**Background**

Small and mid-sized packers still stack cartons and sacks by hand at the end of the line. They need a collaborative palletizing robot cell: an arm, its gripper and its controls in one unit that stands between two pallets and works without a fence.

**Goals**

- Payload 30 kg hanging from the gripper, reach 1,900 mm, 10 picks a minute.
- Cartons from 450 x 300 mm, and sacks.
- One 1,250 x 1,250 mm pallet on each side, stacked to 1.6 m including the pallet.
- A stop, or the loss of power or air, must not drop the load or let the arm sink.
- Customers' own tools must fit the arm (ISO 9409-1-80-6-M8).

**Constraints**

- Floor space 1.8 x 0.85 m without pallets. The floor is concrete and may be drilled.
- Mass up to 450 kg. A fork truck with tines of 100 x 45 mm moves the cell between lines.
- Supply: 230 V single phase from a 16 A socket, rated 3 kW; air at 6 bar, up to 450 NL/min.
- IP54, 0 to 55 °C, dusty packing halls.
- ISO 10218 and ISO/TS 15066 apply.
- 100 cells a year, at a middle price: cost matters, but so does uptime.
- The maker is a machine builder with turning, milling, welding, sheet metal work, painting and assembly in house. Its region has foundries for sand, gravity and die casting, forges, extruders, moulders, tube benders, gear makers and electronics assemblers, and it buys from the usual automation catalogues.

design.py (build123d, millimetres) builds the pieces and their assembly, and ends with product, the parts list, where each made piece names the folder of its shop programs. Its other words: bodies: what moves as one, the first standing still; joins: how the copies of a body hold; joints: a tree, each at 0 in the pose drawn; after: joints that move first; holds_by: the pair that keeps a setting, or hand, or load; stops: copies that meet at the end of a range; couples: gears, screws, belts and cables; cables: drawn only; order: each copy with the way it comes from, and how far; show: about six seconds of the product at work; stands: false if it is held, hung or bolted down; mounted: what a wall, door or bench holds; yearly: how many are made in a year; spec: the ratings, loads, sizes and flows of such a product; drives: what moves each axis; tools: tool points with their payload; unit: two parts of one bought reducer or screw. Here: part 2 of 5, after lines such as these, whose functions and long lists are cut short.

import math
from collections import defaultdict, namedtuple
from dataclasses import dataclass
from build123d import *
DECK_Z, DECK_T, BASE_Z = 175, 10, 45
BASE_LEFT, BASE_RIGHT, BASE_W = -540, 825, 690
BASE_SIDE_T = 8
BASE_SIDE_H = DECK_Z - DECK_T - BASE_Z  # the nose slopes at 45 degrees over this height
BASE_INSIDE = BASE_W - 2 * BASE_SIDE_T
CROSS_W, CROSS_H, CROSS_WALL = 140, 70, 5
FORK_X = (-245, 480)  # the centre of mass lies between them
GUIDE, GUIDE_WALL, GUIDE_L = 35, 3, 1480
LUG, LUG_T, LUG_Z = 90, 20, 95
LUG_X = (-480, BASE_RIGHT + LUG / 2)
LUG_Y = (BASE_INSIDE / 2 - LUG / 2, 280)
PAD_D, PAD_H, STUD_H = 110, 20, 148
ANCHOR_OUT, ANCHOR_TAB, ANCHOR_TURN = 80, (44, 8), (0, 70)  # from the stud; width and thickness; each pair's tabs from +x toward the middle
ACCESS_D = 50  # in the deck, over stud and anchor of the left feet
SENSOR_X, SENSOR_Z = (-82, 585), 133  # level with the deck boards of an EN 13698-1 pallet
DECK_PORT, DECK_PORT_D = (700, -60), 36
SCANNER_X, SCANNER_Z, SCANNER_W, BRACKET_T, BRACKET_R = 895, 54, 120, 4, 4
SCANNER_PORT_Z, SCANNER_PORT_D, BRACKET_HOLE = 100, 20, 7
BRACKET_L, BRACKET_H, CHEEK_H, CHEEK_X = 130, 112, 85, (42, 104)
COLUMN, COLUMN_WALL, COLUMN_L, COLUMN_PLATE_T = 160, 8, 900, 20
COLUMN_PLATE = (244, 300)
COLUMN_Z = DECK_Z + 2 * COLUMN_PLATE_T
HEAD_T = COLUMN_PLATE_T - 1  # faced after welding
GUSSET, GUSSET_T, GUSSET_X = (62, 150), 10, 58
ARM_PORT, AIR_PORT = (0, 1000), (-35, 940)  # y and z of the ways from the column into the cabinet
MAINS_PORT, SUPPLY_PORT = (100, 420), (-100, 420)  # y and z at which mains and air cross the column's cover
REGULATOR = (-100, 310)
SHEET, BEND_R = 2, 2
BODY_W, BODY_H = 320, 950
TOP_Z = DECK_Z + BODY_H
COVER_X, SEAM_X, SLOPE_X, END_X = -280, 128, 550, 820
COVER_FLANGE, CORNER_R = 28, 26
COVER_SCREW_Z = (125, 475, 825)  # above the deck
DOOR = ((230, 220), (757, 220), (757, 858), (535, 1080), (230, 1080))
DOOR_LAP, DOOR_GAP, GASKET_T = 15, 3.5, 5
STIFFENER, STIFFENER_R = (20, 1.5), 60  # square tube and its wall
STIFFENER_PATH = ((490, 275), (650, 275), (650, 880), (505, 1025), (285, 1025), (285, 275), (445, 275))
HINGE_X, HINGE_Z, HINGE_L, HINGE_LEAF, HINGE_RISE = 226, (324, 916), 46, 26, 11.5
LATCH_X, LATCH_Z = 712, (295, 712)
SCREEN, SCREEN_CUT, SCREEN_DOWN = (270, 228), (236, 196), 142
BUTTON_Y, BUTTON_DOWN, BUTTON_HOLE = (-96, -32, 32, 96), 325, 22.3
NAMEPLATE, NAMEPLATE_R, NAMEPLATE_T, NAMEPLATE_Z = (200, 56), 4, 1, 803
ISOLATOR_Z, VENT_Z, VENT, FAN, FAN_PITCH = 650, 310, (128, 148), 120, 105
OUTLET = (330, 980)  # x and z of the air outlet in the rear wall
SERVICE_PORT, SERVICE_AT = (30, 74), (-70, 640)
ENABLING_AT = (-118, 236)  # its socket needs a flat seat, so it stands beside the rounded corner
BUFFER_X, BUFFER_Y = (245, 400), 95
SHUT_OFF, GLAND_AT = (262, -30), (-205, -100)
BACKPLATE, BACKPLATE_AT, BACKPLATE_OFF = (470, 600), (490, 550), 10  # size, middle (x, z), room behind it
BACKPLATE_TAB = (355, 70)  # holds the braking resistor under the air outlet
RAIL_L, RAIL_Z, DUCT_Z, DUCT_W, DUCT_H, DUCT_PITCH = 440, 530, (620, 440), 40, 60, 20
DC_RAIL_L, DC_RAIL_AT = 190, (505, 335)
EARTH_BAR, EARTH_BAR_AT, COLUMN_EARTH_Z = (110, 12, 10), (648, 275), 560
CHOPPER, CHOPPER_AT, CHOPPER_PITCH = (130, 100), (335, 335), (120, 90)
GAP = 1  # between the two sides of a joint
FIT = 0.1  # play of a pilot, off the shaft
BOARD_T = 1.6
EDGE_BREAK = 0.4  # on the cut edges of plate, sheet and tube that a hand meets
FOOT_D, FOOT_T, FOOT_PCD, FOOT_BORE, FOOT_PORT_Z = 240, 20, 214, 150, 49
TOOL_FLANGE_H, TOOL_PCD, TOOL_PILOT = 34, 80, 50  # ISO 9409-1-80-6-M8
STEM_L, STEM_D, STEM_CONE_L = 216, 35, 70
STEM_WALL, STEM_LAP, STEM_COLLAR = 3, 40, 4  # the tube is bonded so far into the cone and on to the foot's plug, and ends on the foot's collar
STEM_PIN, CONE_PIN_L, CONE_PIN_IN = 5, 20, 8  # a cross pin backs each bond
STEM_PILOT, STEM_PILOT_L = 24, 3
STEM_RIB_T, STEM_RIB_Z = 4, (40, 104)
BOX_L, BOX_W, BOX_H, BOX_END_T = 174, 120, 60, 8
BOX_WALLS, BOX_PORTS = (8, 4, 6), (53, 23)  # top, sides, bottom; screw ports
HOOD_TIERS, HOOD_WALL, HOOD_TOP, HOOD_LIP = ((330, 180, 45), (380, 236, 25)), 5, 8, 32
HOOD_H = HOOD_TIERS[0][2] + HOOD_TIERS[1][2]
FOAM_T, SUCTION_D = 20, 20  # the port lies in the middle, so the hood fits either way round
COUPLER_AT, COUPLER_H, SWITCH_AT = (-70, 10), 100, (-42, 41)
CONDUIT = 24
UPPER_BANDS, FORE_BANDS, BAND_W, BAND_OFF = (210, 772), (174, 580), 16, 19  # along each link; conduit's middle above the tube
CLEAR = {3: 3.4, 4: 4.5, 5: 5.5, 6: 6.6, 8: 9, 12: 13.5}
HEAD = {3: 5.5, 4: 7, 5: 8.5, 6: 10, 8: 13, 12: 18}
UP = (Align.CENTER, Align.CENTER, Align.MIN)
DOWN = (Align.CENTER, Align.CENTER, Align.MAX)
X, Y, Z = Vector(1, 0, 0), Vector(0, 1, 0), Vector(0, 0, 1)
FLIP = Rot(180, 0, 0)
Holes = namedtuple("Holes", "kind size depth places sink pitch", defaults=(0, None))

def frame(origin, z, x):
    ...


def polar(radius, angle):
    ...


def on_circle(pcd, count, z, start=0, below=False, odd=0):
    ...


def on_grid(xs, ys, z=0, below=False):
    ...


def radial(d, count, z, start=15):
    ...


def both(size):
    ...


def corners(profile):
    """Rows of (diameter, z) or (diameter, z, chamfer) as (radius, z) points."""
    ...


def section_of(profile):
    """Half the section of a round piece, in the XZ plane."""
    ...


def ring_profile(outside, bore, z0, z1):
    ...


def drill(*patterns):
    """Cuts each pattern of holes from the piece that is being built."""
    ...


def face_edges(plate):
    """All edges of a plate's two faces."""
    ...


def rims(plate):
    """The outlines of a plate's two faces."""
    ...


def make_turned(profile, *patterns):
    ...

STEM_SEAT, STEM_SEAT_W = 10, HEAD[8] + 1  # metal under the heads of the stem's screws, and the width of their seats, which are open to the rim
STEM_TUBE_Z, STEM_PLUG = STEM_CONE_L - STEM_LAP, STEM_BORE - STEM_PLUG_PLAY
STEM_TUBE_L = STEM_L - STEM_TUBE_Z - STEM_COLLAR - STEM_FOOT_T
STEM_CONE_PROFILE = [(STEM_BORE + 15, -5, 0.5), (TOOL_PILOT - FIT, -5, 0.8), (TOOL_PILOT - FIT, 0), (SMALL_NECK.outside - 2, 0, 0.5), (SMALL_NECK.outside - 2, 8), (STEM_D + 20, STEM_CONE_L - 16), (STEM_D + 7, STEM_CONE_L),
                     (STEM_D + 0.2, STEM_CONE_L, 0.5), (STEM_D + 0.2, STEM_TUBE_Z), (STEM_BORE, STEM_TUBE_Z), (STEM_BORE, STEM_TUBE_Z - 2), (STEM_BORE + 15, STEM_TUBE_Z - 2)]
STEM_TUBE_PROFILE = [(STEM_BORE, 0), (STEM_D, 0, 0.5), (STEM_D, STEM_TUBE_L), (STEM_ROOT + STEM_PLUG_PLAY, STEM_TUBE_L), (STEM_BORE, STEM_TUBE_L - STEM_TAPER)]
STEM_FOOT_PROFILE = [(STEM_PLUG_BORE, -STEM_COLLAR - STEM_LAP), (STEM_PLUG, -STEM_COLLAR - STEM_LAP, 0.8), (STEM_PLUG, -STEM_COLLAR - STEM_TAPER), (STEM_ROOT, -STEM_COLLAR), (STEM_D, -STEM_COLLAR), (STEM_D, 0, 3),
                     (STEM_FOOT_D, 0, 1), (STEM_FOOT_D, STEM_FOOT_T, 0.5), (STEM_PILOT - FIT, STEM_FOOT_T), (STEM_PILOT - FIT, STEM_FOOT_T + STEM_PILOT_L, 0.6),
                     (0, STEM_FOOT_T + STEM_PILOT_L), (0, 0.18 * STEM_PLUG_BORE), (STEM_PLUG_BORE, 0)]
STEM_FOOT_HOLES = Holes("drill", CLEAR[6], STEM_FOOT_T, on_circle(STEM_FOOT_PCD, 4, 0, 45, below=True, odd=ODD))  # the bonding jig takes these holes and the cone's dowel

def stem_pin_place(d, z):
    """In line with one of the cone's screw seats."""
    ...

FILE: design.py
STEM_CONE_HOLES = {"flange": Holes("drill", CLEAR[8], STEM_SEAT, on_circle(TOOL_PCD, 6, STEM_SEAT, 30)), "dowel": Holes("dowel", 8.05, 9, on_circle(TOOL_PCD, 1, 0, below=True)),
                   "pin": Holes("ream", STEM_PIN - 0.02, (TOOL_PCD - STEM_SEAT_W - STEM_D) / 2 + 1, stem_pin_place(TOOL_PCD - STEM_SEAT_W, STEM_TUBE_Z + CONE_PIN_IN))}
STEM_TUBE_HOLES = {"cone": Holes("drill", CLEAR[STEM_PIN], STEM_WALL + 1, stem_pin_place(STEM_D, CONE_PIN_IN)), "foot": Holes("drill", CLEAR[STEM_PIN], STEM_D, stem_pin_place(STEM_D, STEM_TUBE_L - STEM_LAP / 2))}
STEM_PLUG_HOLE = Holes("ream", STEM_PIN - 0.02, STEM_PLUG, stem_pin_place(STEM_PLUG, -STEM_COLLAR - STEM_LAP / 2))


def make_stem_cone():
    with BuildPart() as cone:
        revolve(section_of(STEM_CONE_PROFILE), Axis.Z)
        with BuildSketch(Plane.XY.offset(STEM_SEAT)):
            with PolarLocations((TOOL_PCD + STEM_SEAT_W) / 2, 6, 30):
                SlotCenterToCenter(STEM_SEAT_W, STEM_SEAT_W)
        extrude(amount=STEM_CONE_L, mode=Mode.SUBTRACT)
        drill(*STEM_CONE_HOLES.values())
    return cone.part


def make_stem_tube():
    return make_turned(STEM_TUBE_PROFILE, *STEM_TUBE_HOLES.values())


def make_stem_rib():
    """It follows the cone's flank on to the tube, and is welded to the cone above the knee before the tube goes in; x is the radius."""
    (top, tip), (rim, knee, nose) = STEM_RIB_Z, corners(STEM_CONE_PROFILE)[7:10]
    flank = rim[0] + (knee[0] - rim[0]) * (top - rim[1]) / (knee[1] - rim[1])
    with BuildPart() as rib:
        with BuildSketch():
            Polygon((flank, top), (flank + 4, top), (STEM_D / 2 + 3, tip), (STEM_D / 2, tip), (STEM_D / 2, STEM_CONE_L), nose, knee, align=None)
        extrude(amount=STEM_RIB_T, dir=Z)
    return rib.part


def make_stem_foot():
    """Its floor shuts the arm off from the vented gripper box."""
    return make_turned(STEM_FOOT_PROFILE, STEM_FOOT_HOLES, STEM_PLUG_HOLE)


# The gripper's z runs down from the top of its box.
EJECTOR_X = 10
HOOD_SCREWS, EJECTOR_SCREWS = ((0, *both(72)), both(36)), ((EJECTOR_X - 40, EJECTOR_X + 40), (0,))  # the middle pair holds the hood's roof on its O-ring
BOX_HOLES = {"stem": Holes("thread", 6, BOX_WALLS[0], STEM_FOOT_HOLES.places),
             "pilot": Holes("ream", STEM_PILOT, BOX_WALLS[0], [FLIP]),
             "coupler": Holes("thread", 20, BOX_WALLS[0], [Pos(*COUPLER_AT) * FLIP], pitch=1.5),
             "switch": Holes("thread", 10, BOX_WALLS[0], [Pos(*SWITCH_AT) * FLIP], pitch=1),
             "hood": Holes("thread", 6, BOX_WALLS[2], on_grid(*HOOD_SCREWS, BOX_H)),
             "ejector": Holes("sunk", 5, BOX_WALLS[2], on_grid(*EJECTOR_SCREWS, BOX_H), 0.2),
             "suction": Holes("drill", SUCTION_D, BOX_WALLS[2], [Pos(0, 0, BOX_H)]),
             "ends": Holes("thread", 4, 12, [frame((x, y, BOX_H / 2 + z), (x, 0, 0), Z) for x in both(BOX_L / 2) for y in both(BOX_PORTS[0]) for z in both(BOX_PORTS[1])])}


def box_section():
    """The extrusion, about its middle: the bottom is +y here."""
    top, side, bottom = BOX_WALLS
    with BuildSketch(mode=Mode.PRIVATE) as profile:
        RectangleRounded(BOX_W, BOX_H, 3)
        with Locations((0, (top - bottom) / 2)):
            Rectangle(BOX_W - 2 * side, BOX_H - top - bottom, mode=Mode.SUBTRACT)
        with GridLocations(2 * BOX_PORTS[0], 2 * BOX_PORTS[1], 2, 2):
            Circle(5.5)
            Circle(3.3 / 2, mode=Mode.SUBTRACT)
    return profile.sketch


def make_gripper_box():
    with BuildPart() as box:
        extrude(Plane.YZ.offset(-BOX_L / 2) * Pos(0, BOX_H / 2) * box_section(), BOX_L)
        drill(*BOX_HOLES.values())
    return box.part


BOX_END_HOLES = Holes("bored", 4, BOX_END_T, on_grid(both(BOX_PORTS[0]), both(BOX_PORTS[1]), BOX_END_T), 4.2)
EXHAUST_HOLES = Holes("drill", 8, BOX_END_T, on_grid((-28, -14, 0, 14, 28), both(7), BOX_END_T))


def make_box_end(exhaust=False):
    with BuildPart() as end:
        with BuildSketch():
            RectangleRounded(BOX_W, BOX_H, 3)
        extrude(amount=BOX_END_T)
        drill(BOX_END_HOLES, *[EXHAUST_HOLES] * exhaust)
    return end.part


HOOD_HOLES = {"box": Holes("drill", 7, HOOD_TOP, on_grid(*HOOD_SCREWS, HOOD_TOP)), "suction": Holes("drill", SUCTION_D, HOOD_TOP, [Pos(0, 0, HOOD_TOP)])}
SUCTION_SEAL, SUCTION_GROOVE = (26, 3), (4, 2.3)  # O-rings round the suction port, in hood and ejector: bore and cord, width and depth
HOOD_ROUND, HOOD_RIB_H, HOOD_CORNER = 5, 26, 11
HOOD_BAYS = ((-200, -112), (-108, -58), (-54, 54), (58, 108), (112, 200))  # from and to along x


def hood_bay(start, end, inset=0):
    """The room between two ribs under the hood's roof."""
    length, width, _ = HOOD_TIERS[0]
    with BuildSketch(mode=Mode.PRIVATE) as bay:
        SlotOverall(length - 2 * (HOOD_WALL + inset), width - 2 * (HOOD_WALL + inset))
        with Locations(((start + end) / 2, 0)):
            Rectangle(end - start - 2 * inset, width, mode=Mode.INTERSECT)
        if inset < HOOD_CORNER:
            fillet([v for v in bay.vertices() if min(abs(v.X - start - inset), abs(v.X - end + inset)) < 0.01], HOOD_CORNER - inset)
    return bay.sketch


def suction_groove():
    with BuildSketch(mode=Mode.PRIVATE) as groove:
        Circle((sum(SUCTION_SEAL) + SUCTION_GROOVE[0]) / 2)
        Circle((sum(SUCTION_SEAL) - SUCTION_GROOVE[0]) / 2, mode=Mode.SUBTRACT)
    return groove.sketch


def make_suction_hood():
    (l0, w0, h0), (l1, w1, h1) = HOOD_TIERS
    with BuildPart() as hood:
        with BuildSketch():
            SlotOverall(l0, w0)
        extrude(amount=h0)
        with BuildSketch(Plane.XY.offset(h0)):
            SlotOverall(l1, w1)
        extrude(amount=h1)
        fillet(hood.faces().sort_by(Axis.Z)[0].edges(), HOOD_ROUND)
        fillet(hood.faces().filter_by(Plane.XY).sort_by(Axis.Z)[1].outer_wire().edges(), HOOD_ROUND)
        with BuildSketch(Plane.XY.offset(HOOD_TOP + HOOD_RIB_H)):  # one chamber with ribs under its roof
            SlotOverall(l0 - 2 * HOOD_WALL, w0 - 2 * HOOD_WALL)
        extrude(amount=HOOD_H, mode=Mode.SUBTRACT)
        for start, end in HOOD_BAYS:
            extrude(Pos(0, 0, HOOD_TOP) * hood_bay(start, end), HOOD_RIB_H, dir=Z, mode=Mode.SUBTRACT)
        extrude(suction_groove(), SUCTION_GROOVE[1], dir=Z, mode=Mode.SUBTRACT)
        drill(*HOOD_HOLES.values())
    return hood.part


def make_foam_ring():
    length, width, _ = HOOD_TIERS[1]
    with BuildPart() as ring:
        with BuildSketch():
            SlotOverall(length - 2, width - 2)
            SlotOverall(length - 2 * HOOD_LIP, width - 2 * HOOD_LIP, mode=Mode.SUBTRACT)
        extrude(amount=FOAM_T)
    return ring.part


EJECTOR, EJECTOR_HOLES = (110, 50, 34), Holes("thread", 5, 9, on_grid(*EJECTOR_SCREWS))


def make_ejector():
    with BuildPart() as ejector:
        with Locations((EJECTOR_X, 0)):
            Box(*EJECTOR, align=DOWN)
        chamfer(ejector.edges().filter_by(Axis.X).group_by(Axis.Z)[0], 5)
        with Locations(frame((EJECTOR_X + EJECTOR[0] / 2, 0, -EJECTOR[2] / 2), X, Y)):
            Cylinder(13, 18, align=UP)  # silencer
        extrude(suction_groove(), SUCTION_GROOVE[1], dir=-Z, mode=Mode.SUBTRACT)
        drill(EJECTOR_HOLES, Holes("drill", SUCTION_D, 12, [Location()]))
    return ejector.part


def make_filter_screen():
    with BuildPart() as screen:
        Cylinder(19, 1, align=UP)
        with GridLocations(4, 4, 4, 4):
            Box(3, 3, 2, mode=Mode.SUBTRACT)
    return screen.part


def make_hose_coupler():
    with BuildPart() as coupler:
        revolve(section_of([(10, -8), (20, -8), (20, 0), (28, 0), (28, 12), (23, 14), (23, 34), (30, 36), (30, 50), (16, 54), (16, 74), (31, 78), (31, COUPLER_H, 2), (CONDUIT + 1, COUPLER_H), (CONDUIT + 1, 84), (10, 84)]), Axis.Z)
        with Locations(*radial(26, 1, 43, 200), *radial(27, 1, 89, 20)):  # release button, and the conduit's clamp screw
            Cylinder(5, 10, align=UP)
    return coupler.part


def make_vacuum_switch():
    with BuildPart() as switch:
        Box(30, 20, 20, align=UP)
        fillet(switch.edges().filter_by(Axis.Z), 3)
        Cylinder(5, 7, align=DOWN)
    return switch.part


def make_hose_band(tube):
    """A band round the tube with an eye for the conduit on +x, and its screw lug opposite."""
    with BuildPart() as band:
        with BuildSketch():
            Circle(tube / 2 + 1.5)
            with Locations((tube / 2 + BAND_OFF, 0)):
                Circle(CONDUIT / 2 + 4)
            with Locations((tube / 2 + 5, 0)):
                Rectangle(12, 14)
            with Locations(polar(tube / 2 + 3, 150)):
                Circle(5)
            Circle(tube / 2, mode=Mode.SUBTRACT)
            with Locations((tube / 2 + BAND_OFF, 0)):
                Circle(CONDUIT / 2 + 1, mode=Mode.SUBTRACT)
        extrude(amount=BAND_W / 2, both=True)
    return band.part


ELBOW_PORT_OUT, ELBOW_PORT_L = 30, 52


def make_conduit_elbow():
    with BuildPart() as elbow:
        revolve(section_of([(0, -12), (20, -12), (20, 0), (28, 0), (28, ELBOW_PORT_OUT + 15, 4), (0, ELBOW_PORT_OUT + 15)]), Axis.Z)
        with Locations(frame((0, 0, ELBOW_PORT_OUT), X, Y)):
            add(make_turned([(0, 0), (26, 0), (26, 26), (32, 28), (32, ELBOW_PORT_L, 2), (CONDUIT + 1, ELBOW_PORT_L), (CONDUIT + 1, 34), (0, 34)]))
    return elbow.part


# ---------------------------------------------------------------- base and column

CROSS_Z = DECK_Z - DECK_T - CROSS_H / 2
FLOOR_BOLTS = ((270, 720), both(115))
FEET = [(x, s * y, -s * turn) for s in both(1) for x, y, turn in zip(LUG_X, LUG_Y, ANCHOR_TURN)]
ACCESS = [(x + out, y) for x, y, _ in FEET if x < BASE_RIGHT for out in (0, ANCHOR_OUT)]
FLOOR_WAYS = [(4 if k else 5, *polar(9, 72 * k)) for k in range(5)]  # the leads of scanner and pallet sensors
DECK_HOLES = Holes("thread", 8, DECK_T, on_grid(*FLOOR_BOLTS, DECK_T))


def make_deck():
    with BuildPart() as deck:
        with BuildSketch():
            with Locations(((BASE_LEFT + BASE_RIGHT) / 2, 0)):
                RectangleRounded(BASE_RIGHT - BASE_LEFT, BASE_W, 3)
            with Locations(DECK_PORT):
                Circle(DECK_PORT_D / 2, mode=Mode.SUBTRACT)
            with Locations(*ACCESS):
                Circle(ACCESS_D / 2, mode=Mode.SUBTRACT)
        extrude(amount=DECK_T)
        chamfer(deck.faces().sort_by(Axis.Z)[-1].outer_wire().edges(), EDGE_BREAK)
        drill(DECK_HOLES)
    return deck.part


def make_deck_plug():
    return make_turned([(0, 1.2), (ACCESS_D + 4, 1.2, 0.8), (ACCESS_D + 4, 0), (ACCESS_D + 0.4, 0), (ACCESS_D + 0.4, -8, 0.8), (ACCESS_D - 5, -8), (ACCESS_D - 5, -1), (0, -1)])


SENSOR_HOLES = Holes("thread", 18, BASE_SIDE_T, on_grid(SENSOR_X, (SENSOR_Z,), BASE_SIDE_T), pitch=1)


def make_base_side():
    top = BASE_Z + BASE_SIDE_H
    with BuildPart() as side:
        with BuildSketch():
            Polygon((BASE_LEFT - BASE_SIDE_H + 5, BASE_Z), (BASE_RIGHT, BASE_Z), (BASE_RIGHT, top), (BASE_LEFT, top), (BASE_LEFT - BASE_SIDE_H + 5, BASE_Z + 5), align=None)
            with Locations(*[(x, CROSS_Z - 2) for x in FORK_X]):
                RectangleRounded(CROSS_W - 2 * CROSS_WALL, CROSS_H - 2 * CROSS_WALL - 4, 6, mode=Mode.SUBTRACT)
        extrude(amount=BASE_SIDE_T)
        chamfer([e for e in face_edges(side) if e.center().Y < top], EDGE_BREAK)
        drill(SENSOR_HOLES)
    return side.part


BRACKET_SCREWS = (both(42), (88, 148))  # y and z
END_PLATE_HOLES = Holes("thread", 6, BASE_SIDE_T, on_grid(*BRACKET_SCREWS, BASE_SIDE_T))


def make_base_end():
    with BuildPart() as end:
        with BuildSketch():
            with Locations((0, BASE_Z + BASE_SIDE_H / 2)):
                Rectangle(BASE_INSIDE, BASE_SIDE_H)
            with Locations((0, SCANNER_PORT_Z)):
                Circle(SCANNER_PORT_D / 2, mode=Mode.SUBTRACT)
        extrude(amount=BASE_SIDE_T)
        chamfer(face_edges(end).group_by(Axis.Y)[0], EDGE_BREAK)
        drill(END_PLATE_HOLES)
    return end.part


def make_base_nose():
    with BuildPart() as nose:
        Box(BASE_INSIDE, round((BASE_SIDE_H - 8) * math.sqrt(2)), BRACKET_T, align=(Align.CENTER, Align.MAX, Align.MIN))
        chamfer(nose.edges().filter_by(Axis.X), EDGE_BREAK)
    return nose.part


def make_box_tube(width, height, wall, length, *patterns):
    with BuildPart() as tube:
        with BuildSketch():
            RectangleRounded(width, height, 2 * wall)
            RectangleRounded(width - 2 * wall, height - 2 * wall, wall, mode=Mode.SUBTRACT)
        extrude(amount=length)
        drill(*patterns)
    return tube.part


def make_cross_tube():
    return make_box_tube(CROSS_W, CROSS_H, CROSS_WALL, BASE_INSIDE)


def sawn_guide():
    with BuildPart() as guide:
        add(make_box_tube(GUIDE, GUIDE, GUIDE_WALL, GUIDE_L + GUIDE / 2))
        split(bisect_by=Plane((0, 0, GUIDE_L), z_dir=(-1, 0, -1)))
    return guide.part


def make_pallet_guide():
    with BuildPart() as guide:
        add(sawn_guide())
        fillet([e for end in guide.faces() if end.inner_wires() for e in end.edges()], EDGE_BREAK)
    return guide.part


LUG_HOLES = Holes("thread", 20, LUG_T, [Pos(0, 0, LUG_T)])


def make_foot_lug():
    with BuildPart() as lug:
        with BuildSketch() as outline:
            Rectangle(LUG, LUG)
            fillet(outline.vertices().group_by(Axis.X)[-1], 25)
        extrude(amount=LUG_T)
        drill(LUG_HOLES)
    return lug.part


def make_levelling_foot():
    """The stud turns in the pad, by its hexagon or by a key from above; both are one solid"""
    width, thickness = ANCHOR_TAB
    with BuildPart() as foot:
        revolve(section_of([(0, 0), (PAD_D, 0, 1), (PAD_D, PAD_H - 6, 2), (50, PAD_H + 2), (32, PAD_H + 6), (32, PAD_H + 14), (20, PAD_H + 14), (20, STUD_H, 1.5), (0, STUD_H)]), Axis.Z)
        with BuildSketch(Plane.XY.offset(PAD_H + 14)):
            RegularPolygon(15, 6, major_radius=False)
        extrude(amount=12)
        with BuildSketch(Plane.XY.offset(STUD_H)):
            RegularPolygon(5, 6, major_radius=False)
        extrude(amount=-10, mode=Mode.SUBTRACT)
        with BuildSketch():
            with Locations((ANCHOR_OUT / 2, 0)):
                SlotCenterToCenter(ANCHOR_OUT, width)
        extrude(amount=thickness)
        drill(Holes("drill", 14, thickness, [Pos(ANCHOR_OUT, 0, thickness)]))  # for a through anchor M12
    return foot.part


COLUMN_BOLTS = ((-100, -22, 22, 100), both(128))
PAD_HOLES = Holes("thread", 12, COLUMN_PLATE_T, on_grid(*COLUMN_BOLTS, COLUMN_PLATE_T))
SOLE_HOLES = Holes("drill", 14.5, COLUMN_PLATE_T, PAD_HOLES.places)
COLUMN_PORTS = Holes("drill", 25, COLUMN_WALL, [frame((COLUMN / 2, y, z - COLUMN_Z), X, Y) for y, z in (ARM_PORT, AIR_PORT)])
EARTH_BAR_SCREWS = both(EARTH_BAR[0] / 2 - 7)
COLUMN_EARTH = Holes("thread", 5, COLUMN_WALL, [frame((-COLUMN / 2, y, COLUMN_EARTH_Z - COLUMN_Z), -X, Y) for y in EARTH_BAR_SCREWS])
HEAD_BORE = 110
HEAD_HOLES = {"bolts": Holes("thread", 12, HEAD_T, on_circle(FOOT_PCD, 8, HEAD_T, 22.5)), "dowels": Holes("ream", 9.98, HEAD_T, on_circle(FOOT_PCD, 2, HEAD_T, 90))}
HEAD_TIES = Holes("drill", CLEAR[6], COLUMN_PLATE_T, on_circle(HEAD_BORE + 14, 4, COLUMN_PLATE_T, 45))  # for cable ties
HEAD_LAND = FOOT_BORE - 6  # left unfaced, inside the arm's foot


def make_column_plate(holes):
    with BuildPart() as plate:
        with BuildSketch():
            RectangleRounded(*COLUMN_PLATE, 10)
        extrude(amount=COLUMN_PLATE_T)
        drill(holes)
    return plate.part


def make_column_tube():
    return make_box_tube(COLUMN, COLUMN, COLUMN_WALL, COLUMN_L, COLUMN_PORTS, COLUMN_EARTH)


def make_column_head():
    return make_turned([(HEAD_BORE, 0), (FOOT_D, 0), (FOOT_D, HEAD_T), (HEAD_LAND, HEAD_T), (HEAD_LAND, COLUMN_PLATE_T), (HEAD_BORE, COLUMN_PLATE_T)], HEAD_TIES, *HEAD_HOLES.values())


def make_gusset():
    width, height = GUSSET
    with BuildPart() as gusset:
        with BuildSketch():
            Polygon((12, 0), (width, 0), (width, 14), (14, height), (0, height), (0, 12), align=None)
        extrude(amount=GUSSET_T)
    return gusset.part


# ---------------------------------------------------------------- sheet metal

def channel_section(width, legs, thickness=SHEET):
    """A U that lies on y = 0, its legs to +y."""
    with BuildSketch(mode=Mode.PRIVATE) as channel:
        Rectangle(width, legs, align=(Align.CENTER, Align.MIN))
        fillet(channel.vertices().group_by(Axis.Y)[0], BEND_R + thickness)
        with Locations((0, thickness + legs)):
            RectangleRounded(width - 2 * thickness, 2 * legs, BEND_R, mode=Mode.SUBTRACT)
    return channel.sketch


COVER_L = SEAM_X - COVER_X - SHEET
COVER_SCREW_IN = 17  # from the side's outer face
CLINCH = {4: (5.4, 7.9), 5: (6.4, 8.7)}  # hole and body of a self-clinching nut


def make_column_cover():
    with BuildPart() as cover:
        extrude(channel_section(COVER_L, COVER_FLANGE), BODY_H - SHEET)
        drill(Holes("drill", CLINCH[5][0], SHEET, [frame((x, COVER_SCREW_IN, z), (x, 0, 0), Y) for x in both(COVER_L / 2) for z in COVER_SCREW_Z]))
    return cover.part


def make_column_lid(side):
    """In halves, so that each side of the cover comes off with the arm in place."""
    with BuildPart() as lid:
        with BuildSketch():
            with Locations(((COVER_X + SEAM_X) / 2, side * (BODY_W + GAP) / 4)):
                RectangleRounded(SEAM_X - COVER_X, (BODY_W - GAP) / 2, BEND_R)
            Circle(FOOT_D / 2 + 1.5, mode=Mode.SUBTRACT)
            with Locations(GLAND_AT):
                Circle(BUTTON_HOLE / 2, mode=Mode.SUBTRACT)
        extrude(amount=SHEET)
        chamfer(rims(lid), EDGE_BREAK)
    return lid.part


# Upright panels across the cabinet are drawn with y and z of the product as their x and y.
COVER_SCREWS = (both(BODY_W / 2 - COVER_SCREW_IN), [DECK_Z + z for z in COVER_SCREW_Z])
INLET_SCREWS = ([MAINS_PORT[0] + d for d in both(24)], [MAINS_PORT[1] + d for d in both(24)])
VALVE_AT, VALVE_T, VALVE_COIL = (-35, 800), 20, 43
VALVE_HOLES = Holes("drill", CLINCH[4][0], SHEET, on_grid([VALVE_AT[0] + d for d in both(12)], VALVE_AT[1:], SHEET))
INLET_HOLES = Holes("drill", CLINCH[4][0], SHEET, on_grid(*INLET_SCREWS, 0, below=True))


def make_column_back():
    with BuildPart() as back:
        with BuildSketch():
            with Locations((0, DECK_Z + (BODY_H - SHEET) / 2 + 0.5)):
                RectangleRounded(BODY_W - 4, BODY_H - SHEET - 2, 2)
            with Locations(*on_grid(*COVER_SCREWS)):
                Circle(3.25, mode=Mode.SUBTRACT)
            with Locations(MAINS_PORT):
                Circle(22, mode=Mode.SUBTRACT)
            with Locations(REGULATOR):
                Circle(BUTTON_HOLE / 2, mode=Mode.SUBTRACT)
        extrude(amount=SHEET)
        chamfer(rims(back), EDGE_BREAK)
        drill(INLET_HOLES)
    return back.part


WALL_PORTS = (ARM_PORT, AIR_PORT, MAINS_PORT, SUPPLY_PORT)
GROMMET_HOLE = 28


def make_cabinet_wall():
    with BuildPart() as wall:
        with BuildSketch():
            with Locations((0, DECK_Z + (BODY_H - SHEET) / 2)):
                Rectangle(BODY_W - 2 * SHEET, BODY_H - SHEET)
            with Locations(*on_grid(*COVER_SCREWS)):
                Circle(3.25, mode=Mode.SUBTRACT)
            with Locations(*WALL_PORTS):
                Circle(GROMMET_HOLE / 2, mode=Mode.SUBTRACT)
        extrude(amount=SHEET)
        drill(VALVE_HOLES)
    return wall.part


def cabinet_plan(inset):
    with BuildSketch(mode=Mode.PRIVATE) as plan:
        with Locations((SEAM_X + inset, 0)):
            Rectangle(END_X - SEAM_X - 2 * inset, BODY_W - 2 * inset, align=(Align.MIN, Align.CENTER))
        fillet(plan.vertices().group_by(Axis.X)[-1], CORNER_R - inset)
    return plan.sketch


def make_cabinet_floor():
    with BuildPart() as floor:
        with BuildSketch():
            add(cabinet_plan(SHEET))
            with Locations(*on_grid(*FLOOR_BOLTS)):
                Circle(5.5, mode=Mode.SUBTRACT)
            with Locations(DECK_PORT):
                Circle(DECK_PORT_D / 2, mode=Mode.SUBTRACT)
        extrude(amount=SHEET)
    return floor.part


def slope_z(x):
    return TOP_Z - max(x - SLOPE_X, 0)


def door_outline(inset=0):
    with BuildSketch(mode=Mode.PRIVATE) as outline:
        Polygon(*DOOR, align=None)
        if inset:
            offset(amount=-inset, kind=Kind.INTERSECTION)
        fillet(outline.vertices(), 4)
    return outline.sketch


FAN_SCREWS = both(FAN_PITCH / 2)
BACKPLATE_SCREWS = ([BACKPLATE_AT[0] + d for d in both(BACKPLATE[0] / 2 - 12)], [BACKPLATE_AT[1] + d for d in both(BACKPLATE[1] / 2 - 10)])
HINGE_SCREW_X, HINGE_SCREW_Z = 17, 14
CORNER_STEPS = 6
# Round holes of the shell, by face: (diameter, along, z); along is x on the sides and y on the end.
SHELL_HOLES = {"front": [(CLINCH[5][0], HINGE_X - HINGE_SCREW_X, z + d) for z in HINGE_Z for d in both(HINGE_SCREW_Z)],
               "end": [(FAN - 5, 0, VENT_Z), *[(CLEAR[4], y, VENT_Z + d) for y in FAN_SCREWS for d in FAN_SCREWS], (12, 0, ISOLATOR_Z), *[(CLEAR[4], y, ISOLATOR_Z + d) for y in both(24) for d in both(24)],
                       (BUTTON_HOLE, *SERVICE_AT), (BUTTON_HOLE, *ENABLING_AT)],
               "rear": [(FAN - 5, *OUTLET), *[(CLEAR[4], OUTLET[0] + a, OUTLET[1] + b) for a in FAN_SCREWS for b in FAN_SCREWS], *[(7.1, x, z) for x in BACKPLATE_SCREWS[0] for z in BACKPLATE_SCREWS[1]]]}


def corner_top(angle):
    """Height of the shell's edge in a corner, where its inner face meets the roof; the angle runs from the side to the end."""
    return slope_z(END_X - CORNER_R + (CORNER_R - SHEET) * math.sin(math.radians(angle)))


def make_cabinet_shell():
    straight, half = END_X - CORNER_R, BODY_W / 2
    with BuildPart() as corner:
        with BuildSketch(Plane.XY.offset(DECK_Z)):
            Circle(CORNER_R)
            Circle(CORNER_R - SHEET, mode=Mode.SUBTRACT)
            Rectangle(CORNER_R, CORNER_R, align=Align.MIN, mode=Mode.INTERSECT)
        extrude(amount=corner_top(0) - DECK_Z + 1)
        angles = [k * 90 / CORNER_STEPS for k in range(-1, CORNER_STEPS + 2)]
        loft([Rot(0, 0, 90 - a) * section_of(ring_profile(2 * CORNER_R + 4, 2 * CORNER_R - 10, corner_top(a), TOP_Z)) for a in angles], ruled=True, mode=Mode.SUBTRACT)
        skin = corner.faces().filter_by(GeomType.CYLINDER).sort_by(SortBy.AREA)[-1]
        chamfer(skin.edges().sort_by(Axis.Z)[-CORNER_STEPS:], EDGE_BREAK)
    with BuildPart() as shell:
        with BuildSketch(Plane.XZ.offset(half - SHEET), Plane.XZ.offset(-half)):
            Polygon((SEAM_X, DECK_Z), (straight, DECK_Z), (straight, slope_z(straight)), (SLOPE_X, TOP_Z), (SEAM_X, TOP_Z), align=None)
        extrude(amount=SHEET)
        extrude(Plane.XZ.offset(half - SHEET) * door_outline(DOOR_LAP), SHEET, dir=-Y, mode=Mode.SUBTRACT)
        with Locations((END_X, 0, DECK_Z)):
            Box(SHEET, BODY_W - 2 * CORNER_R, corner_top(90) - DECK_Z, align=(Align.MAX, Align.CENTER, Align.MIN))
        outer = shell.edges().group_by(Axis.Y)
        free = [e for e in outer[0] + outer[-1] if e.center().Z > DECK_Z + 1 and e.center().X < straight - 1]
        behind = [e for face in shell.faces().filter_by(Plane.XZ) if face.center().Y > -half + 1 for wire in face.inner_wires() for e in wire.edges()]
        chamfer([*free, *behind, shell.edges().group_by(Axis.X)[-1].sort_by(Axis.Z)[-1]], EDGE_BREAK)
        rear = Pos(straight, half - CORNER_R) * corner.part
        add([rear, rear.mirror(Plane.XZ)])
        for face, place in (("front", lambda a, z: frame((a, -half, z), -Y, X)), ("end", lambda a, z: frame((END_X, a, z), X, Y)), ("rear", lambda a, z: frame((a, half, z), Y, X))):
            drill(*[Holes("drill", d, SHEET, [place(a, z)]) for d, a, z in SHELL_HOLES[face]])
    return shell.part


SLOPE = frame((SLOPE_X, 0, TOP_Z), X + Z, Y)  # on the roof's slope: x across, y up the slope
SLOPE_L = (END_X - SHEET - SLOPE_X) * math.sqrt(2)
SCREEN_SCREWS = (both(SCREEN[0] / 2 - 8), both(70))
ROOF_HOLES = [(BUTTON_HOLE, *SHUT_OFF), *[(9, x, y) for x in BUFFER_X for y in both(BUFFER_Y)]]


def slope_outline(start):
    """The roof's slope from start below the ridge; its corners follow the shell's."""
    half, radius = BODY_W / 2 - SHEET, CORNER_R - SHEET
    corner = [(half - radius + radius * math.cos(a), (radius - radius * math.sin(a)) * math.sqrt(2) - SLOPE_L) for a in (k * math.pi / 2 / CORNER_STEPS for k in range(CORNER_STEPS + 1))]
    with BuildSketch(mode=Mode.PRIVATE) as outline:
        Polygon((-half, -start), *[(-x, y) for x, y in corner], *corner[::-1], (half, -start), align=None)
        with Locations((0, -SCREEN_DOWN)):
            RectangleRounded(*SCREEN_CUT, 2, mode=Mode.SUBTRACT)
            with Locations(*on_grid(*SCREEN_SCREWS)):
                Circle(CLEAR[4] / 2, mode=Mode.SUBTRACT)
        with Locations(*on_grid(BUTTON_Y, (-BUTTON_DOWN,))):
            Circle(BUTTON_HOLE / 2, mode=Mode.SUBTRACT)
    return outline.sketch


RIDGE_SETBACK = (BEND_R + SHEET) * math.tan(math.radians(22.5))


def make_cabinet_roof():
    ridge = SLOPE_X - RIDGE_SETBACK
    with BuildPart() as roof:
        with Locations((SEAM_X, 0, TOP_Z)):
            Box(ridge - SEAM_X, BODY_W - 2 * SHEET, SHEET, align=(Align.MIN, Align.CENTER, Align.MAX))
        revolve(roof.faces().sort_by(Axis.X)[-1], Axis((ridge, 0, TOP_Z - SHEET - BEND_R), Y), 45)
        extrude(SLOPE * slope_outline(RIDGE_SETBACK), SHEET, dir=-(X + Z).normalized())
        drill(*[Holes("drill", d, SHEET, [Pos(x, y, TOP_Z)]) for d, x, y in ROOF_HOLES])
    return roof.part


# Door, gasket, stiffener and backplate are drawn with x and z of the product as their x and y.
def make_door():
    with BuildPart() as door:
        with BuildSketch():
            add(door_outline())
            with Locations(*on_grid((LATCH_X,), LATCH_Z)):
                Circle(BUTTON_HOLE / 2, mode=Mode.SUBTRACT)
            with Locations(*on_grid((HINGE_X + HINGE_SCREW_X + 8,), [z + d for z in HINGE_Z for d in both(HINGE_SCREW_Z)])):
                Circle(CLEAR[5] / 2, mode=Mode.SUBTRACT)
        extrude(amount=SHEET)
        chamfer(rims(door), EDGE_BREAK)
    return door.part


def make_door_gasket():
    """A hollow section, which takes 90 N in all to squeeze."""
    with BuildPart() as gasket:
        with BuildSketch():
            add(door_outline(2))
            add(door_outline(DOOR_LAP - 2), mode=Mode.SUBTRACT)
        extrude(amount=GASKET_T)
    return gasket.part


def make_door_stiffener():
    """A frame bent from square tube; it keeps the door flat against its gasket."""
    size, wall = STIFFENER
    with BuildPart() as stiffener:
        with BuildLine(Plane.XY.offset(-size / 2)) as path:
            FilletPolyline(*STIFFENER_PATH, radius=STIFFENER_R)
        with BuildSketch(Plane((*STIFFENER_PATH[0], -size / 2), x_dir=Y, z_dir=X)):
            RectangleRounded(size, size, 2 * wall)
            RectangleRounded(size - 2 * wall, size - 2 * wall, wall, mode=Mode.SUBTRACT)
        sweep(path=path.wire())
    return stiffener.part


def make_nameplate():
    with BuildPart() as plate:
        with BuildSketch():
            RectangleRounded(*NAMEPLATE, NAMEPLATE_R)
        extrude(amount=NAMEPLATE_T)
        chamfer(plate.faces().sort_by(Axis.Z)[-1].edges(), EDGE_BREAK)
    return plate.part


# Scanner and bracket: the origin lies on the base's end face, under the bracket's shelf.
SCANNER_SCREWS = ((50, 100), both(30))
BRACKET_W = SCANNER_W + 4 * BRACKET_T + 2
BRACKET_Z = SCANNER_Z - BRACKET_T

def make_scanner_bracket():
    outer, shelf = BRACKET_R + BRACKET_T, BRACKET_W - 2 * (BRACKET_R + BRACKET_T)
    with BuildPart() as bracket:
        with Locations((outer, 0, 0)):
            Box(BRACKET_L - outer, shelf, BRACKET_T, align=(Align.MIN, Align.CENTER, Align.MIN))
        with Locations((0, 0, outer)):
            Box(BRACKET_T, shelf, BRACKET_H - outer, align=(Align.MIN, Align.CENTER, Align.MIN))
        revolve(Plane.YZ.offset(outer) * Pos(0, BRACKET_T / 2) * Face.make_rect(shelf, BRACKET_T), Axis((outer, 0, outer), Y), 90)
        middle, length = sum(CHEEK_X) / 2, CHEEK_X[1] - CHEEK_X[0]
        for side in both(1):
            revolve(Plane.XZ.offset(-side * shelf / 2) * Pos(middle, BRACKET_T / 2) * Face.make_rect(length, BRACKET_T), Axis((0, side * shelf / 2, outer), X * side), 90)
            with Locations((middle, side * (BRACKET_W - BRACKET_T) / 2, outer)):
                Box(length, BRACKET_T, CHEEK_H - outer, align=UP)
            with Locations(*[(x, side * shelf / 2) for x in (CHEEK_X[0] - BRACKET_T / 2, CHEEK_X[1] + BRACKET_T / 2)]):  # bend reliefs
                Box(BRACKET_T, 2 * BRACKET_T, 2 * BRACKET_T, mode=Mode.SUBTRACT)
        drill(Holes("drill", CLEAR[5], BRACKET_T, on_grid(*SCANNER_SCREWS, BRACKET_T)), Holes("drill", SCANNER_PORT_D, BRACKET_T, [frame((BRACKET_T, 0, SCANNER_PORT_Z - BRACKET_Z), X, Y)]),
              Holes("drill", BRACKET_HOLE, BRACKET_T, [frame((BRACKET_T, y, z - BRACKET_Z), X, Y) for y in BRACKET_SCREWS[0] for z in BRACKET_SCREWS[1]]))
    return bracket.part


SCANNER_HOLES = Holes("thread", 5, 10, on_grid(*SCANNER_SCREWS, BRACKET_T, below=True))
SCANNER_BACK, SCANNER_WAIST, SCANNER_H = 18, 82, 156
SCANNER_AXIS = SCANNER_X - BASE_RIGHT + 5


def make_scanner_body():
    with BuildPart() as body:
        with BuildSketch(Plane.XY.offset(BRACKET_T)) as plan:
            with Locations((SCANNER_BACK, 0)):
                Rectangle(SCANNER_AXIS + SCANNER_W / 2 - SCANNER_BACK, SCANNER_W, align=(Align.MIN, Align.CENTER))
            fillet(plan.vertices().group_by(Axis.X)[-1], 35)
        extrude(amount=SCANNER_WAIST - BRACKET_T)
        with Locations((SCANNER_BACK, 0, SCANNER_WAIST)):
            Box(16, SCANNER_W, SCANNER_H - SCANNER_WAIST, align=(Align.MIN, Align.CENTER, Align.MIN))
        chamfer(body.edges().filter_by(Axis.X).group_by(Axis.Z)[-1], 14)
        drill(SCANNER_HOLES)
    return body.part


def make_scanner_window():
    with BuildPart() as window:
        with Locations((SCANNER_AXIS + 6, 0, SCANNER_WAIST)):
            add(make_turned([(0, 0), (84, 0), (104, 52), (104, SCANNER_H - SCANNER_WAIST - 6, 5), (0, SCANNER_H - SCANNER_WAIST - 6)]))
        split(bisect_by=Plane.YZ.offset(SCANNER_BACK + 16))
    return window.part


def make_scanner_lamp():
    return make_turned([(0, 0), (22, 0), (22, 7, 3), (0, 7)])


# ---------------------------------------------------------------- cabinet fittings, nearly all bought

HINGE_KNUCKLE, HINGE_PIN = 12, 6


def hinge_holes(door):
    """The hinge's pin is its z axis; its leaves seat toward +y."""
    if door:
        y = HINGE_RISE - DOOR_GAP - SHEET
        return Holes("thread", 5, y, [frame((HINGE_SCREW_X + 8, y, z), Y, X) for z in both(HINGE_SCREW_Z)])
    return Holes("bored", 5, HINGE_RISE, [frame((-HINGE_SCREW_X, 0, z), -Y, X) for z in both(HINGE_SCREW_Z)], 5)


def make_hinge_leaf(door):
    side, depth, width = (1, HINGE_RISE - DOOR_GAP - SHEET, HINGE_LEAF + 6) if door else (-1, HINGE_RISE, HINGE_LEAF)
    with BuildPart() as leaf:
        with Locations((side * width / 2, depth / 2)):
            Box(width, depth, HINGE_L)
        Cylinder(HINGE_KNUCKLE / 2, HINGE_L)
        with Locations(*([(0, 0, z) for z in both(HINGE_L / 2)] if door else [(0, 0, 0)])):
            Cylinder(HINGE_KNUCKLE / 2 + 0.3, HINGE_L / 2 + 0.2, mode=Mode.SUBTRACT)
        Cylinder(HINGE_PIN / 2 + 0.05 * door, HINGE_L, mode=Mode.SUBTRACT if door else Mode.ADD)
        drill(hinge_holes(door))
    return leaf.part


LATCH_DEPTH, TONGUE_RAMP = 16, 12
LATCH_DRIVE = Holes("thread", 5, 10, [Pos(0, 0, -LATCH_DEPTH - 3) * FLIP])


def make_latch_body():
    return make_turned([(16, 5), (28, 5, 2), (28, 0), (22, 0), (22, -LATCH_DEPTH), (12.1, -LATCH_DEPTH), (12.1, -3), (16, -3)])


def make_latch_spindle():
    with BuildPart() as spindle:
        revolve(section_of([(0, 4), (15.8, 4), (15.8, -2.9), (12, -2.9), (12, -LATCH_DEPTH - 0.2), (0, -LATCH_DEPTH - 0.2)]), Axis.Z)
        with Locations((0, 0, -LATCH_DEPTH - 0.2)):
            Box(8, 8, 2.8, align=DOWN)
        with Locations((0, 0, 4)):
            Box(16, 2.5, 5, mode=Mode.SUBTRACT)
        drill(LATCH_DRIVE)
    return spindle.part


def make_latch_tongue():
    face, grip = -LATCH_DEPTH - 0.2, -DOOR_GAP - 2 * SHEET
    with BuildPart() as tongue:
        with BuildSketch(Plane.XZ):
            Polygon((-9, face), (-9, face - 3), (20, face - 3), (28, grip - 3), (42, grip - 3), (42, grip), (26.5, grip), (18.5, face), align=None)
        extrude(amount=10, both=True)
        with BuildSketch(Plane.YZ):  # ramps that draw the door in
            for s in both(1):
                Polygon(*[(2 * s, grip), (11 * s, grip - 9 * math.tan(math.radians(TONGUE_RAMP))), (11 * s, grip)][::s], align=None)
        extrude(amount=50, mode=Mode.SUBTRACT)
        Box(8.1, 8.1, 3 * LATCH_DEPTH, mode=Mode.SUBTRACT)
    return tongue.part


def make_panel_nut():
    with BuildPart() as nut:
        with BuildSketch():
            RegularPolygon(13.5, 6, major_radius=False)
            Circle(11, mode=Mode.SUBTRACT)
        extrude(amount=-5)
    return nut.part


SCREEN_HOLES = Holes("thread", 4, 7.5, on_grid(*SCREEN_SCREWS, 0, below=True))
SCREEN_BEZEL, SCREEN_DEPTH, SCREEN_GLASS = 9, 42, (214, 172)


def make_touchscreen():
    with BuildPart() as screen:
        with BuildSketch():
            RectangleRounded(*SCREEN, 6)
        extrude(amount=SCREEN_BEZEL)
        chamfer(screen.faces().sort_by(Axis.Z)[-1].edges(), 2)
        with BuildSketch():
            RectangleRounded(SCREEN_CUT[0] - 2, SCREEN_CUT[1] - 2, 3)
        extrude(amount=-SCREEN_DEPTH)
        with Locations((0, 0, SCREEN_BEZEL)):
            Box(SCREEN_GLASS[0] + 3, SCREEN_GLASS[1] + 3, 3, align=DOWN, mode=Mode.SUBTRACT)
        drill(SCREEN_HOLES)
    return screen.part


def make_screen_glass():
    with BuildPart() as glass:
        with Locations((0, 0, SCREEN_BEZEL - 3)):
            Box(*SCREEN_GLASS, 2, align=UP)
    return glass.part


BARREL_L, BLOCK_L = 16, 32


def make_operator(kind):
    head = {"button": [(29.5, 9, 2), (23, 9), (23, 7), (0, 7)], "selector": [(29.5, 11, 2), (0, 11)], "stop": [(29.5, 10), (20, 10), (20, 16), (32, 18), (32, 26, 4), (0, 28)],
            "gland": [(40, 0), (40, 9), (34, 11), (34, 24, 6), (5, 24), (5, -BARREL_L)]}[kind]
    with BuildPart() as operator:
        revolve(section_of([*[(0, -BARREL_L)] * (kind != "gland"), (22, -BARREL_L), (22, 0), *[(29.5, 0)] * (kind != "gland"), *head]), Axis.Z)
        if kind == "selector":
            with Locations((0, 0, 11)):
                Box(7, 26, 14, align=UP)
    return operator.part


def make_enabling_socket():
    return make_turned([(0, -BARREL_L), (22, -BARREL_L), (22, 0), (26, 0), (26, 4), (20, 4), (20, 14, 1), (14, 14), (14, 4), (0, 4)])


def make_service_port():
    with BuildPart() as port:
        with BuildSketch():
            RectangleRounded(*SERVICE_PORT, 4)
        extrude(amount=4)
        with BuildSketch(Plane.XY.offset(4)):  # its flap
            RectangleRounded(SERVICE_PORT[0] - 5, SERVICE_PORT[1] - 5, 3)
        extrude(amount=2)
        Cylinder(11, BARREL_L, align=DOWN)
    return port.part


def make_contact_block():
    with BuildPart() as block:
        revolve(section_of(ring_profile(29, 22, -BARREL_L + 1, 0)), Axis.Z)
        with Locations((0, 0, -BARREL_L + 1)):
            Box(30, 38, BLOCK_L, align=DOWN)
        Cylinder(11, BARREL_L, align=DOWN, mode=Mode.SUBTRACT)
    return block.part


ISOLATOR_HOLES = Holes("thread", 4, 7.5, on_grid(both(24), both(24), 0, below=True))
ISOLATOR_DEPTH = 50


def make_isolator_plate():
    with BuildPart() as plate:
        with BuildSketch():
            RectangleRounded(64, 64, 5)
            Circle(4, mode=Mode.SUBTRACT)
        extrude(amount=9)
        drill(ISOLATOR_HOLES)
    return plate.part


def make_isolator_knob():
    with BuildPart() as knob:
        revolve(section_of([(0, -SHEET), (8, -SHEET), (8, 9), (52, 9), (50, 19, 2), (0, 19)]), Axis.Z)
        with Locations((0, 0, 19)):
            Box(13, 54, 15, align=UP)
    return knob.part


def make_isolator_switch():
    with BuildPart() as switch:
        Box(62, 62, 4, align=DOWN)
        Box(36, 60, ISOLATOR_DEPTH, align=DOWN)
        drill(Holes("drill", CLEAR[4], 4, on_grid(both(24), both(24))))
    return switch.part


GRILLE_HOLES = Holes("thread", 4, 11, on_grid(FAN_SCREWS, FAN_SCREWS, 0, below=True))
FAN_T = 25


def make_filter_grille():
    with BuildPart() as grille:
        with BuildSketch():
            RectangleRounded(*VENT, 4)
        extrude(amount=14)
        chamfer(grille.faces().sort_by(Axis.Z)[-1].edges(), 2)
        Box(94, 124, 8, align=UP, mode=Mode.SUBTRACT)
        with Locations((0, 0, 11)), GridLocations(1, 11, 1, 11):  # louvres
            Box(94, 4, 14, rotation=(35, 0, 0), mode=Mode.SUBTRACT)
        drill(GRILLE_HOLES)
    return grille.part


def make_fan():
    with BuildPart() as fan:
        with BuildSketch():
            RectangleRounded(FAN, FAN, 6)
            Circle(FAN / 2 - 2.5, mode=Mode.SUBTRACT)
        extrude(amount=-FAN_T)
        Cylinder(22, FAN_T - 2, align=DOWN)
        Box(FAN - 2, 5, 3, align=DOWN)
        Box(5, FAN - 2, 3, align=DOWN)
        with Locations((0, 0, -FAN_T / 2 - 1)), PolarLocations(37, 7):
            Box(36, 24, 1.5, rotation=(35, 0, 0))
        drill(Holes("drill", CLEAR[4], FAN_T, on_grid(FAN_SCREWS, FAN_SCREWS)))
    return fan.part


def make_rubber_buffer():
    return make_turned([(0, -12), (8, -12), (8, 0), (44, 0), (42, 17, 4), (0, 17)])


VALVE_NECK, VALVE_STEM, VALVE_SQUARE, VALVE_TOP = 9, 13, 9, 18
GAUGE_PORT = Holes("thread", 10, 9, [frame((18, 0, -22), X, Y)], pitch=1)  # on the outlet side
STEM_THREAD = Holes("thread", 4, 10, [Pos(0, 0, VALVE_TOP)])


def make_shut_off_valve():
    with BuildPart() as valve:
        Box(36, 60, 40, align=DOWN)
        Cylinder(11, VALVE_NECK, align=UP)
        Cylinder(VALVE_STEM / 2, 2 * VALVE_NECK, mode=Mode.SUBTRACT)
        drill(GAUGE_PORT)
    return valve.part


def make_valve_stem():
    with BuildPart() as stem:
        Cylinder((VALVE_STEM - FIT) / 2, 2 * VALVE_NECK)
        Box(VALVE_SQUARE, VALVE_SQUARE, VALVE_TOP, align=UP)
        drill(STEM_THREAD)
    return stem.part


def make_valve_lever():
    with BuildPart() as lever:
        with BuildSketch(Plane.XZ):
            Polygon((-18, 8), (22, 8), (58, 3), (104, 3), (104, 13), (62, 15), (26, 30), (-18, 30), align=None)
        extrude(amount=16, both=True)
        fillet(lever.edges().filter_by(Axis.Y), 3)
        Box(VALVE_SQUARE + FIT, VALVE_SQUARE + FIT, VALVE_TOP - SHEET, align=UP, mode=Mode.SUBTRACT)
        drill(Holes("bored", 4, 30, [Pos(0, 0, 30)], 10))
    return lever.part


def make_air_regulator():
    with BuildPart() as regulator:
        Cylinder(11, BARREL_L, align=DOWN)
        Box(48, 48, 50, align=UP)
        with Locations(frame((0, 0, 27), Y, X)):
            add(make_turned([(0, -110), (26, -110), (40, -96), (40, -24), (34, -24), (34, 24), (34, 62, 3), (0, 62)]))
        with Locations(frame((-24, 0, 27), -X, Y)):
            Cylinder(20, 22, align=UP)  # gauge
        with Locations((0, 0, 50)):
            Cylinder(8, 26, align=UP)  # coupling
    return regulator.part


def make_solenoid_valve():
    with BuildPart() as valve:
        Box(56, 36, VALVE_T, align=UP)
        with GridLocations(2 * VALVE_COIL, 1, 2, 1):  # one coil opens it, the other shuts it
            Box(30, 29, VALVE_T, align=UP)
        drill(Holes("drill", CLEAR[4], VALVE_T, on_grid(both(12), (0,), VALVE_T)))
    return valve.part


INLET_DEPTH = 66


def make_mains_inlet():
    """A sealed hood with a gland shuts in its terminals."""
    with BuildPart() as inlet:
        Box(62, 62, 5, align=UP)
        revolve(section_of([(0, -INLET_DEPTH), (22, -INLET_DEPTH, 3), (22, -46), (42, -46, 3), (42, 0), (48, 0), (48, 44), (43.5, 44), (43.5, 8), (0, 8)]), Axis.Z)
        with Locations((0, 0, 8)), PolarLocations(12.5, 3, start_angle=30):
            Cylinder(2.5, 28, align=UP)
        drill(Holes("drill", CLEAR[4], 5, on_grid(both(24), both(24), 5)))
    return inlet.part


def way_holes(ways, top, depth):
    """A tight hole for each lead of (diameter, x, y)."""
    return [Holes("drill", d, depth, [Pos(x, y, top)]) for d, x, y in ways]


def make_bush(hole, length, ways=()):
    """A rubber sleeve with a collar above z = 0, a little tight in its hole. With ways it is a plug that seals round each lead."""
    bore, tight = (0, hole + round(0.04 * hole, 1)) if ways else (hole - 2 if hole < 10 else hole - 4, hole + 0.2)
    return make_turned([(bore, -length), (tight, -length, 1.6 if ways else 0.4), (tight, 0), (tight + 1.8, 0), (tight + 1.8, 1), (bore, 1)], *way_holes(ways, 1, length + 2))


def make_grommet(ways):
    return make_turned([(0, -3), (34, -3, 1), (34, 0), (GROMMET_HOLE, 0), (GROMMET_HOLE, SHEET), (GROMMET_HOLE + 2.5, SHEET), (GROMMET_HOLE + 2.5, SHEET + 3, 1.5), (0, SHEET + 3)], *way_holes(ways, SHEET + 3, SHEET + 7))


SENSOR_L, SENSOR_OUT = 48, 5


def make_pallet_sensor():
    return make_turned([(0, 0), (18, 0, 0.5), (18, -SENSOR_L + 8), (12, -SENSOR_L + 8), (12, -SENSOR_L), (0, -SENSOR_L)])


Case = namedtuple("Case", "x z width height depth")
CASES = {"Drive supply": Case(420, 760, 280, 170, 64), "Robot controller": Case(640, 745, 130, 170, 60), "Braking resistor": Case(432, 888, 335, 60, 30), "Mains filter": Case(660, 340, 80, 60, 44)}
RAIL_CASES = {"Terminal row": [Case(300, RAIL_Z, 58, 60, 46)], "Circuit breaker": [Case(350, RAIL_Z, 36, 84, 70)], "Logic breaker": [Case(380, RAIL_Z, 18, 84, 70)],
              "Safety controller": [Case(447, RAIL_Z, 110, 96, 100)], "PLC": [Case(560, RAIL_Z, 110, 100, 75)], "Control supply": [Case(660, RAIL_Z, 56, 100, 100)],
              "Arm breaker": [Case(428, DC_RAIL_AT[1], 27, 84, 70)], "Wrist breaker": [Case(452, DC_RAIL_AT[1], 18, 84, 70)], "Contactor": [Case(x, DC_RAIL_AT[1], 55, 100, 100) for x in (495, 555)]}
RAILS = {"DIN rail": (RAIL_L, BACKPLATE_AT[0], RAIL_Z), "Short DIN rail": (DC_RAIL_L, *DC_RAIL_AT)}  # length and middle
EAR, EAR_T = 14, 2


def case_screws(case):
    return [(x, y) for x in both(case.width / 2 - EAR / 2) for y in (both(case.height / 2 - 14) if case.height > 100 else (0,))]


def rail_screws(length, x=0):
    return [x + d for d in ((-170, 0, 170) if length == RAIL_L else both(70))]


RAIL_SPOTS = [(spot, z) for length, x, z in RAILS.values() for spot in rail_screws(length, x)]
DUCT_SPOTS = [(x, z) for x in rail_screws(RAIL_L, BACKPLATE_AT[0]) for z in DUCT_Z]
BACKPLATE_HOLES = {"cases": Holes("thread", 4, 3, [Pos(c.x + x, c.z + y, 3) for c in CASES.values() for x, y in case_screws(c)]),
                   "rails": Holes("thread", 4, 3, [Pos(*spot, 3) for spot in RAIL_SPOTS + DUCT_SPOTS]),
                   "earth": Holes("thread", 5, 3, [Pos(*EARTH_BAR_AT) * p for p in on_grid(EARTH_BAR_SCREWS, (0,), 3)]),
                   "chopper": Holes("thread", 3, 3, [Pos(*CHOPPER_AT, 3) * p for p in on_grid(both(CHOPPER_PITCH[0] / 2), both(CHOPPER_PITCH[1] / 2))])}


def make_backplate():
    with BuildPart() as plate:
        with BuildSketch():
            with Locations(BACKPLATE_AT):
                RectangleRounded(*BACKPLATE, 5)
                with Locations(((BACKPLATE_TAB[0] - BACKPLATE[0]) / 2, BACKPLATE[1] / 2)):
                    RectangleRounded(BACKPLATE_TAB[0], 2 * BACKPLATE_TAB[1], 5)
            with Locations(*on_grid(*BACKPLATE_SCREWS)):
                Circle(3.25, mode=Mode.SUBTRACT)
        extrude(amount=3)
        drill(*BACKPLATE_HOLES.values())
    return plate.part


def make_case(case):
    """A unit with a mounting ear at each side and cooling slots in its face."""
    with BuildPart() as unit:
        Box(case.width, case.height, EAR_T, align=UP)
        Box(case.width - 2 * EAR, case.height, case.depth, align=UP)
        with Locations((0, 0, case.depth)), GridLocations(12, 1, int((case.width - 2 * EAR) / 12) - 1, 1):
            Box(4, 0.6 * case.height, 4, mode=Mode.SUBTRACT)
        drill(Holes("drill", CLEAR[4], EAR_T, [Pos(x, y, EAR_T) for x, y in case_screws(case)]))
    return unit.part


def make_din_rail(length):
    """Top hat rail 35 x 7.5, EN 60715."""
    with BuildPart() as rail:
        with BuildSketch(Plane.YZ):
            half = [(13.5, 0), (13.5, 6.5), (17.5, 6.5), (17.5, 7.5), (12.5, 7.5), (12.5, 1)]
            Polygon(*half, *[(-y, z) for y, z in half[::-1]], align=None)
        extrude(amount=length / 2, both=True)
        drill(Holes("drill", CLEAR[4], 1, on_grid(rail_screws(length), (0,), 1)))
    return rail.part


def make_rail_case(case):
    """A unit that clips round the rail's lips, with a row of terminals above and below its nose."""
    with BuildPart() as unit:
        with Locations((0, 0, 4)):
            Box(case.width, case.height, case.depth - 18, align=UP)
            Box(case.width, 45, case.depth - 4, align=UP)
            Box(case.width, 32, 3.5, align=UP, mode=Mode.SUBTRACT)
        with Locations((0, 0, 6.5)):
            Box(case.width, 35, 1, align=UP, mode=Mode.SUBTRACT)
        with Locations((0, 0, case.depth - 14)), GridLocations(12, case.height / 2 + 22.5, int(case.width / 12), 2):
            Cylinder(2.5, 8, mode=Mode.SUBTRACT)
    return unit.part


def make_wire_duct():
    with BuildPart() as duct:
        Box(RAIL_L, DUCT_W, DUCT_H, align=UP)
        with Locations((0, 0, 2)):
            Box(RAIL_L, DUCT_W - 4, DUCT_H, align=UP, mode=Mode.SUBTRACT)
        with Locations((0, 0, 10)), GridLocations(DUCT_PITCH, 1, RAIL_L // DUCT_PITCH, 1):
            Box(11, DUCT_W, DUCT_H, align=UP, mode=Mode.SUBTRACT)
        drill(Holes("drill", CLEAR[4], 2, on_grid(rail_screws(RAIL_L), (0,), 2)))
    return duct.part


EARTH_WAYS = [12 * k - 30 for k in range(6)]


def make_earth_bar():
    """One conductor goes under each screw."""
    with BuildPart() as bar:
        Box(*EARTH_BAR, align=UP)
        with Locations(*on_grid(EARTH_WAYS, (0,), EARTH_BAR[2])):
            Cylinder(3.5, 3, align=UP)
        drill(Holes("drill", CLEAR[5], EARTH_BAR[2], on_grid(EARTH_BAR_SCREWS, (0,), EARTH_BAR[2])))
    return bar.part


CHOPPER_HOLES = Holes("drill", 3.2, BOARD_T, on_grid(both(CHOPPER_PITCH[0] / 2), both(CHOPPER_PITCH[1] / 2), BOARD_T))


def make_chopper_board():
    with BuildPart() as board:
        Box(*CHOPPER, BOARD_T, align=UP)
        drill(CHOPPER_HOLES)
    return board.part


# ---------------------------------------------------------------- standard parts

def make_screw(standard, d, length):
    """ISO 4762 cap, ISO 7380 button or ISO 10642 countersunk screw."""
    key = {3: 2.5, 4: 3, 5: 4, 6: 5, 8: 6, 12: 10}[d] * (1 if standard == "ISO4762" else 0.8)
    button = 1.9 * d if d < 6 else 1.75 * d
    head = {"ISO4762": [(d, 0), (HEAD[d], 0), (HEAD[d], d, 0.1 * d), (0, d)],
            "ISO7380": [(d, 0), (button, 0), (button, 0.08 * d), (0.9 * button, 0.22 * d), (0.42 * button, 0.55 * d), (0, 0.55 * d)],
            "ISO10642": [(d, -0.62 * d), (2.24 * d, 0), (0, 0)]}[standard]
    with BuildPart() as screw:
        revolve(section_of([(0, -length), (d, -length, 0.1 * d), *head]), Axis.Z)
        with BuildSketch(Plane.XY.offset(head[-1][1])):
            RegularPolygon(key / 2, 6, major_radius=False)
        extrude(amount=-0.4 * d, mode=Mode.SUBTRACT)
    return screw.part


def make_nut(d, across, height):
    with BuildPart() as nut:
        with BuildSketch():
            RegularPolygon(across / 2, 6, major_radius=False)
            Circle(d / 2, mode=Mode.SUBTRACT)
        extrude(amount=height)
    return nut.part


def make_flange_nut():
    with BuildPart() as nut:
        add(make_nut(6, 10, 6))
        revolve(section_of([(6, 0), (14, 0), (14, 1.1), (9.5, 2), (6, 2)]), Axis.Z)
    return nut.part


def make_set_screw(d, length):
    with BuildPart() as screw:
        revolve(section_of([(0, 0), (d, 0), (d, -length, 0.12 * d), (0, -length)]), Axis.Z)
        with BuildSketch():
            RegularPolygon(d / 4, 6, major_radius=False)
        extrude(amount=-2, mode=Mode.SUBTRACT)
    return screw.part


def make_washer(bore, outside, thickness):
    return make_turned(ring_profile(outside, bore, 0, thickness))


def make_dowel(d, length):
    return make_turned([(0, 0), (d, 0, 0.1 * d), (d, length, 0.1 * d), (0, length)])
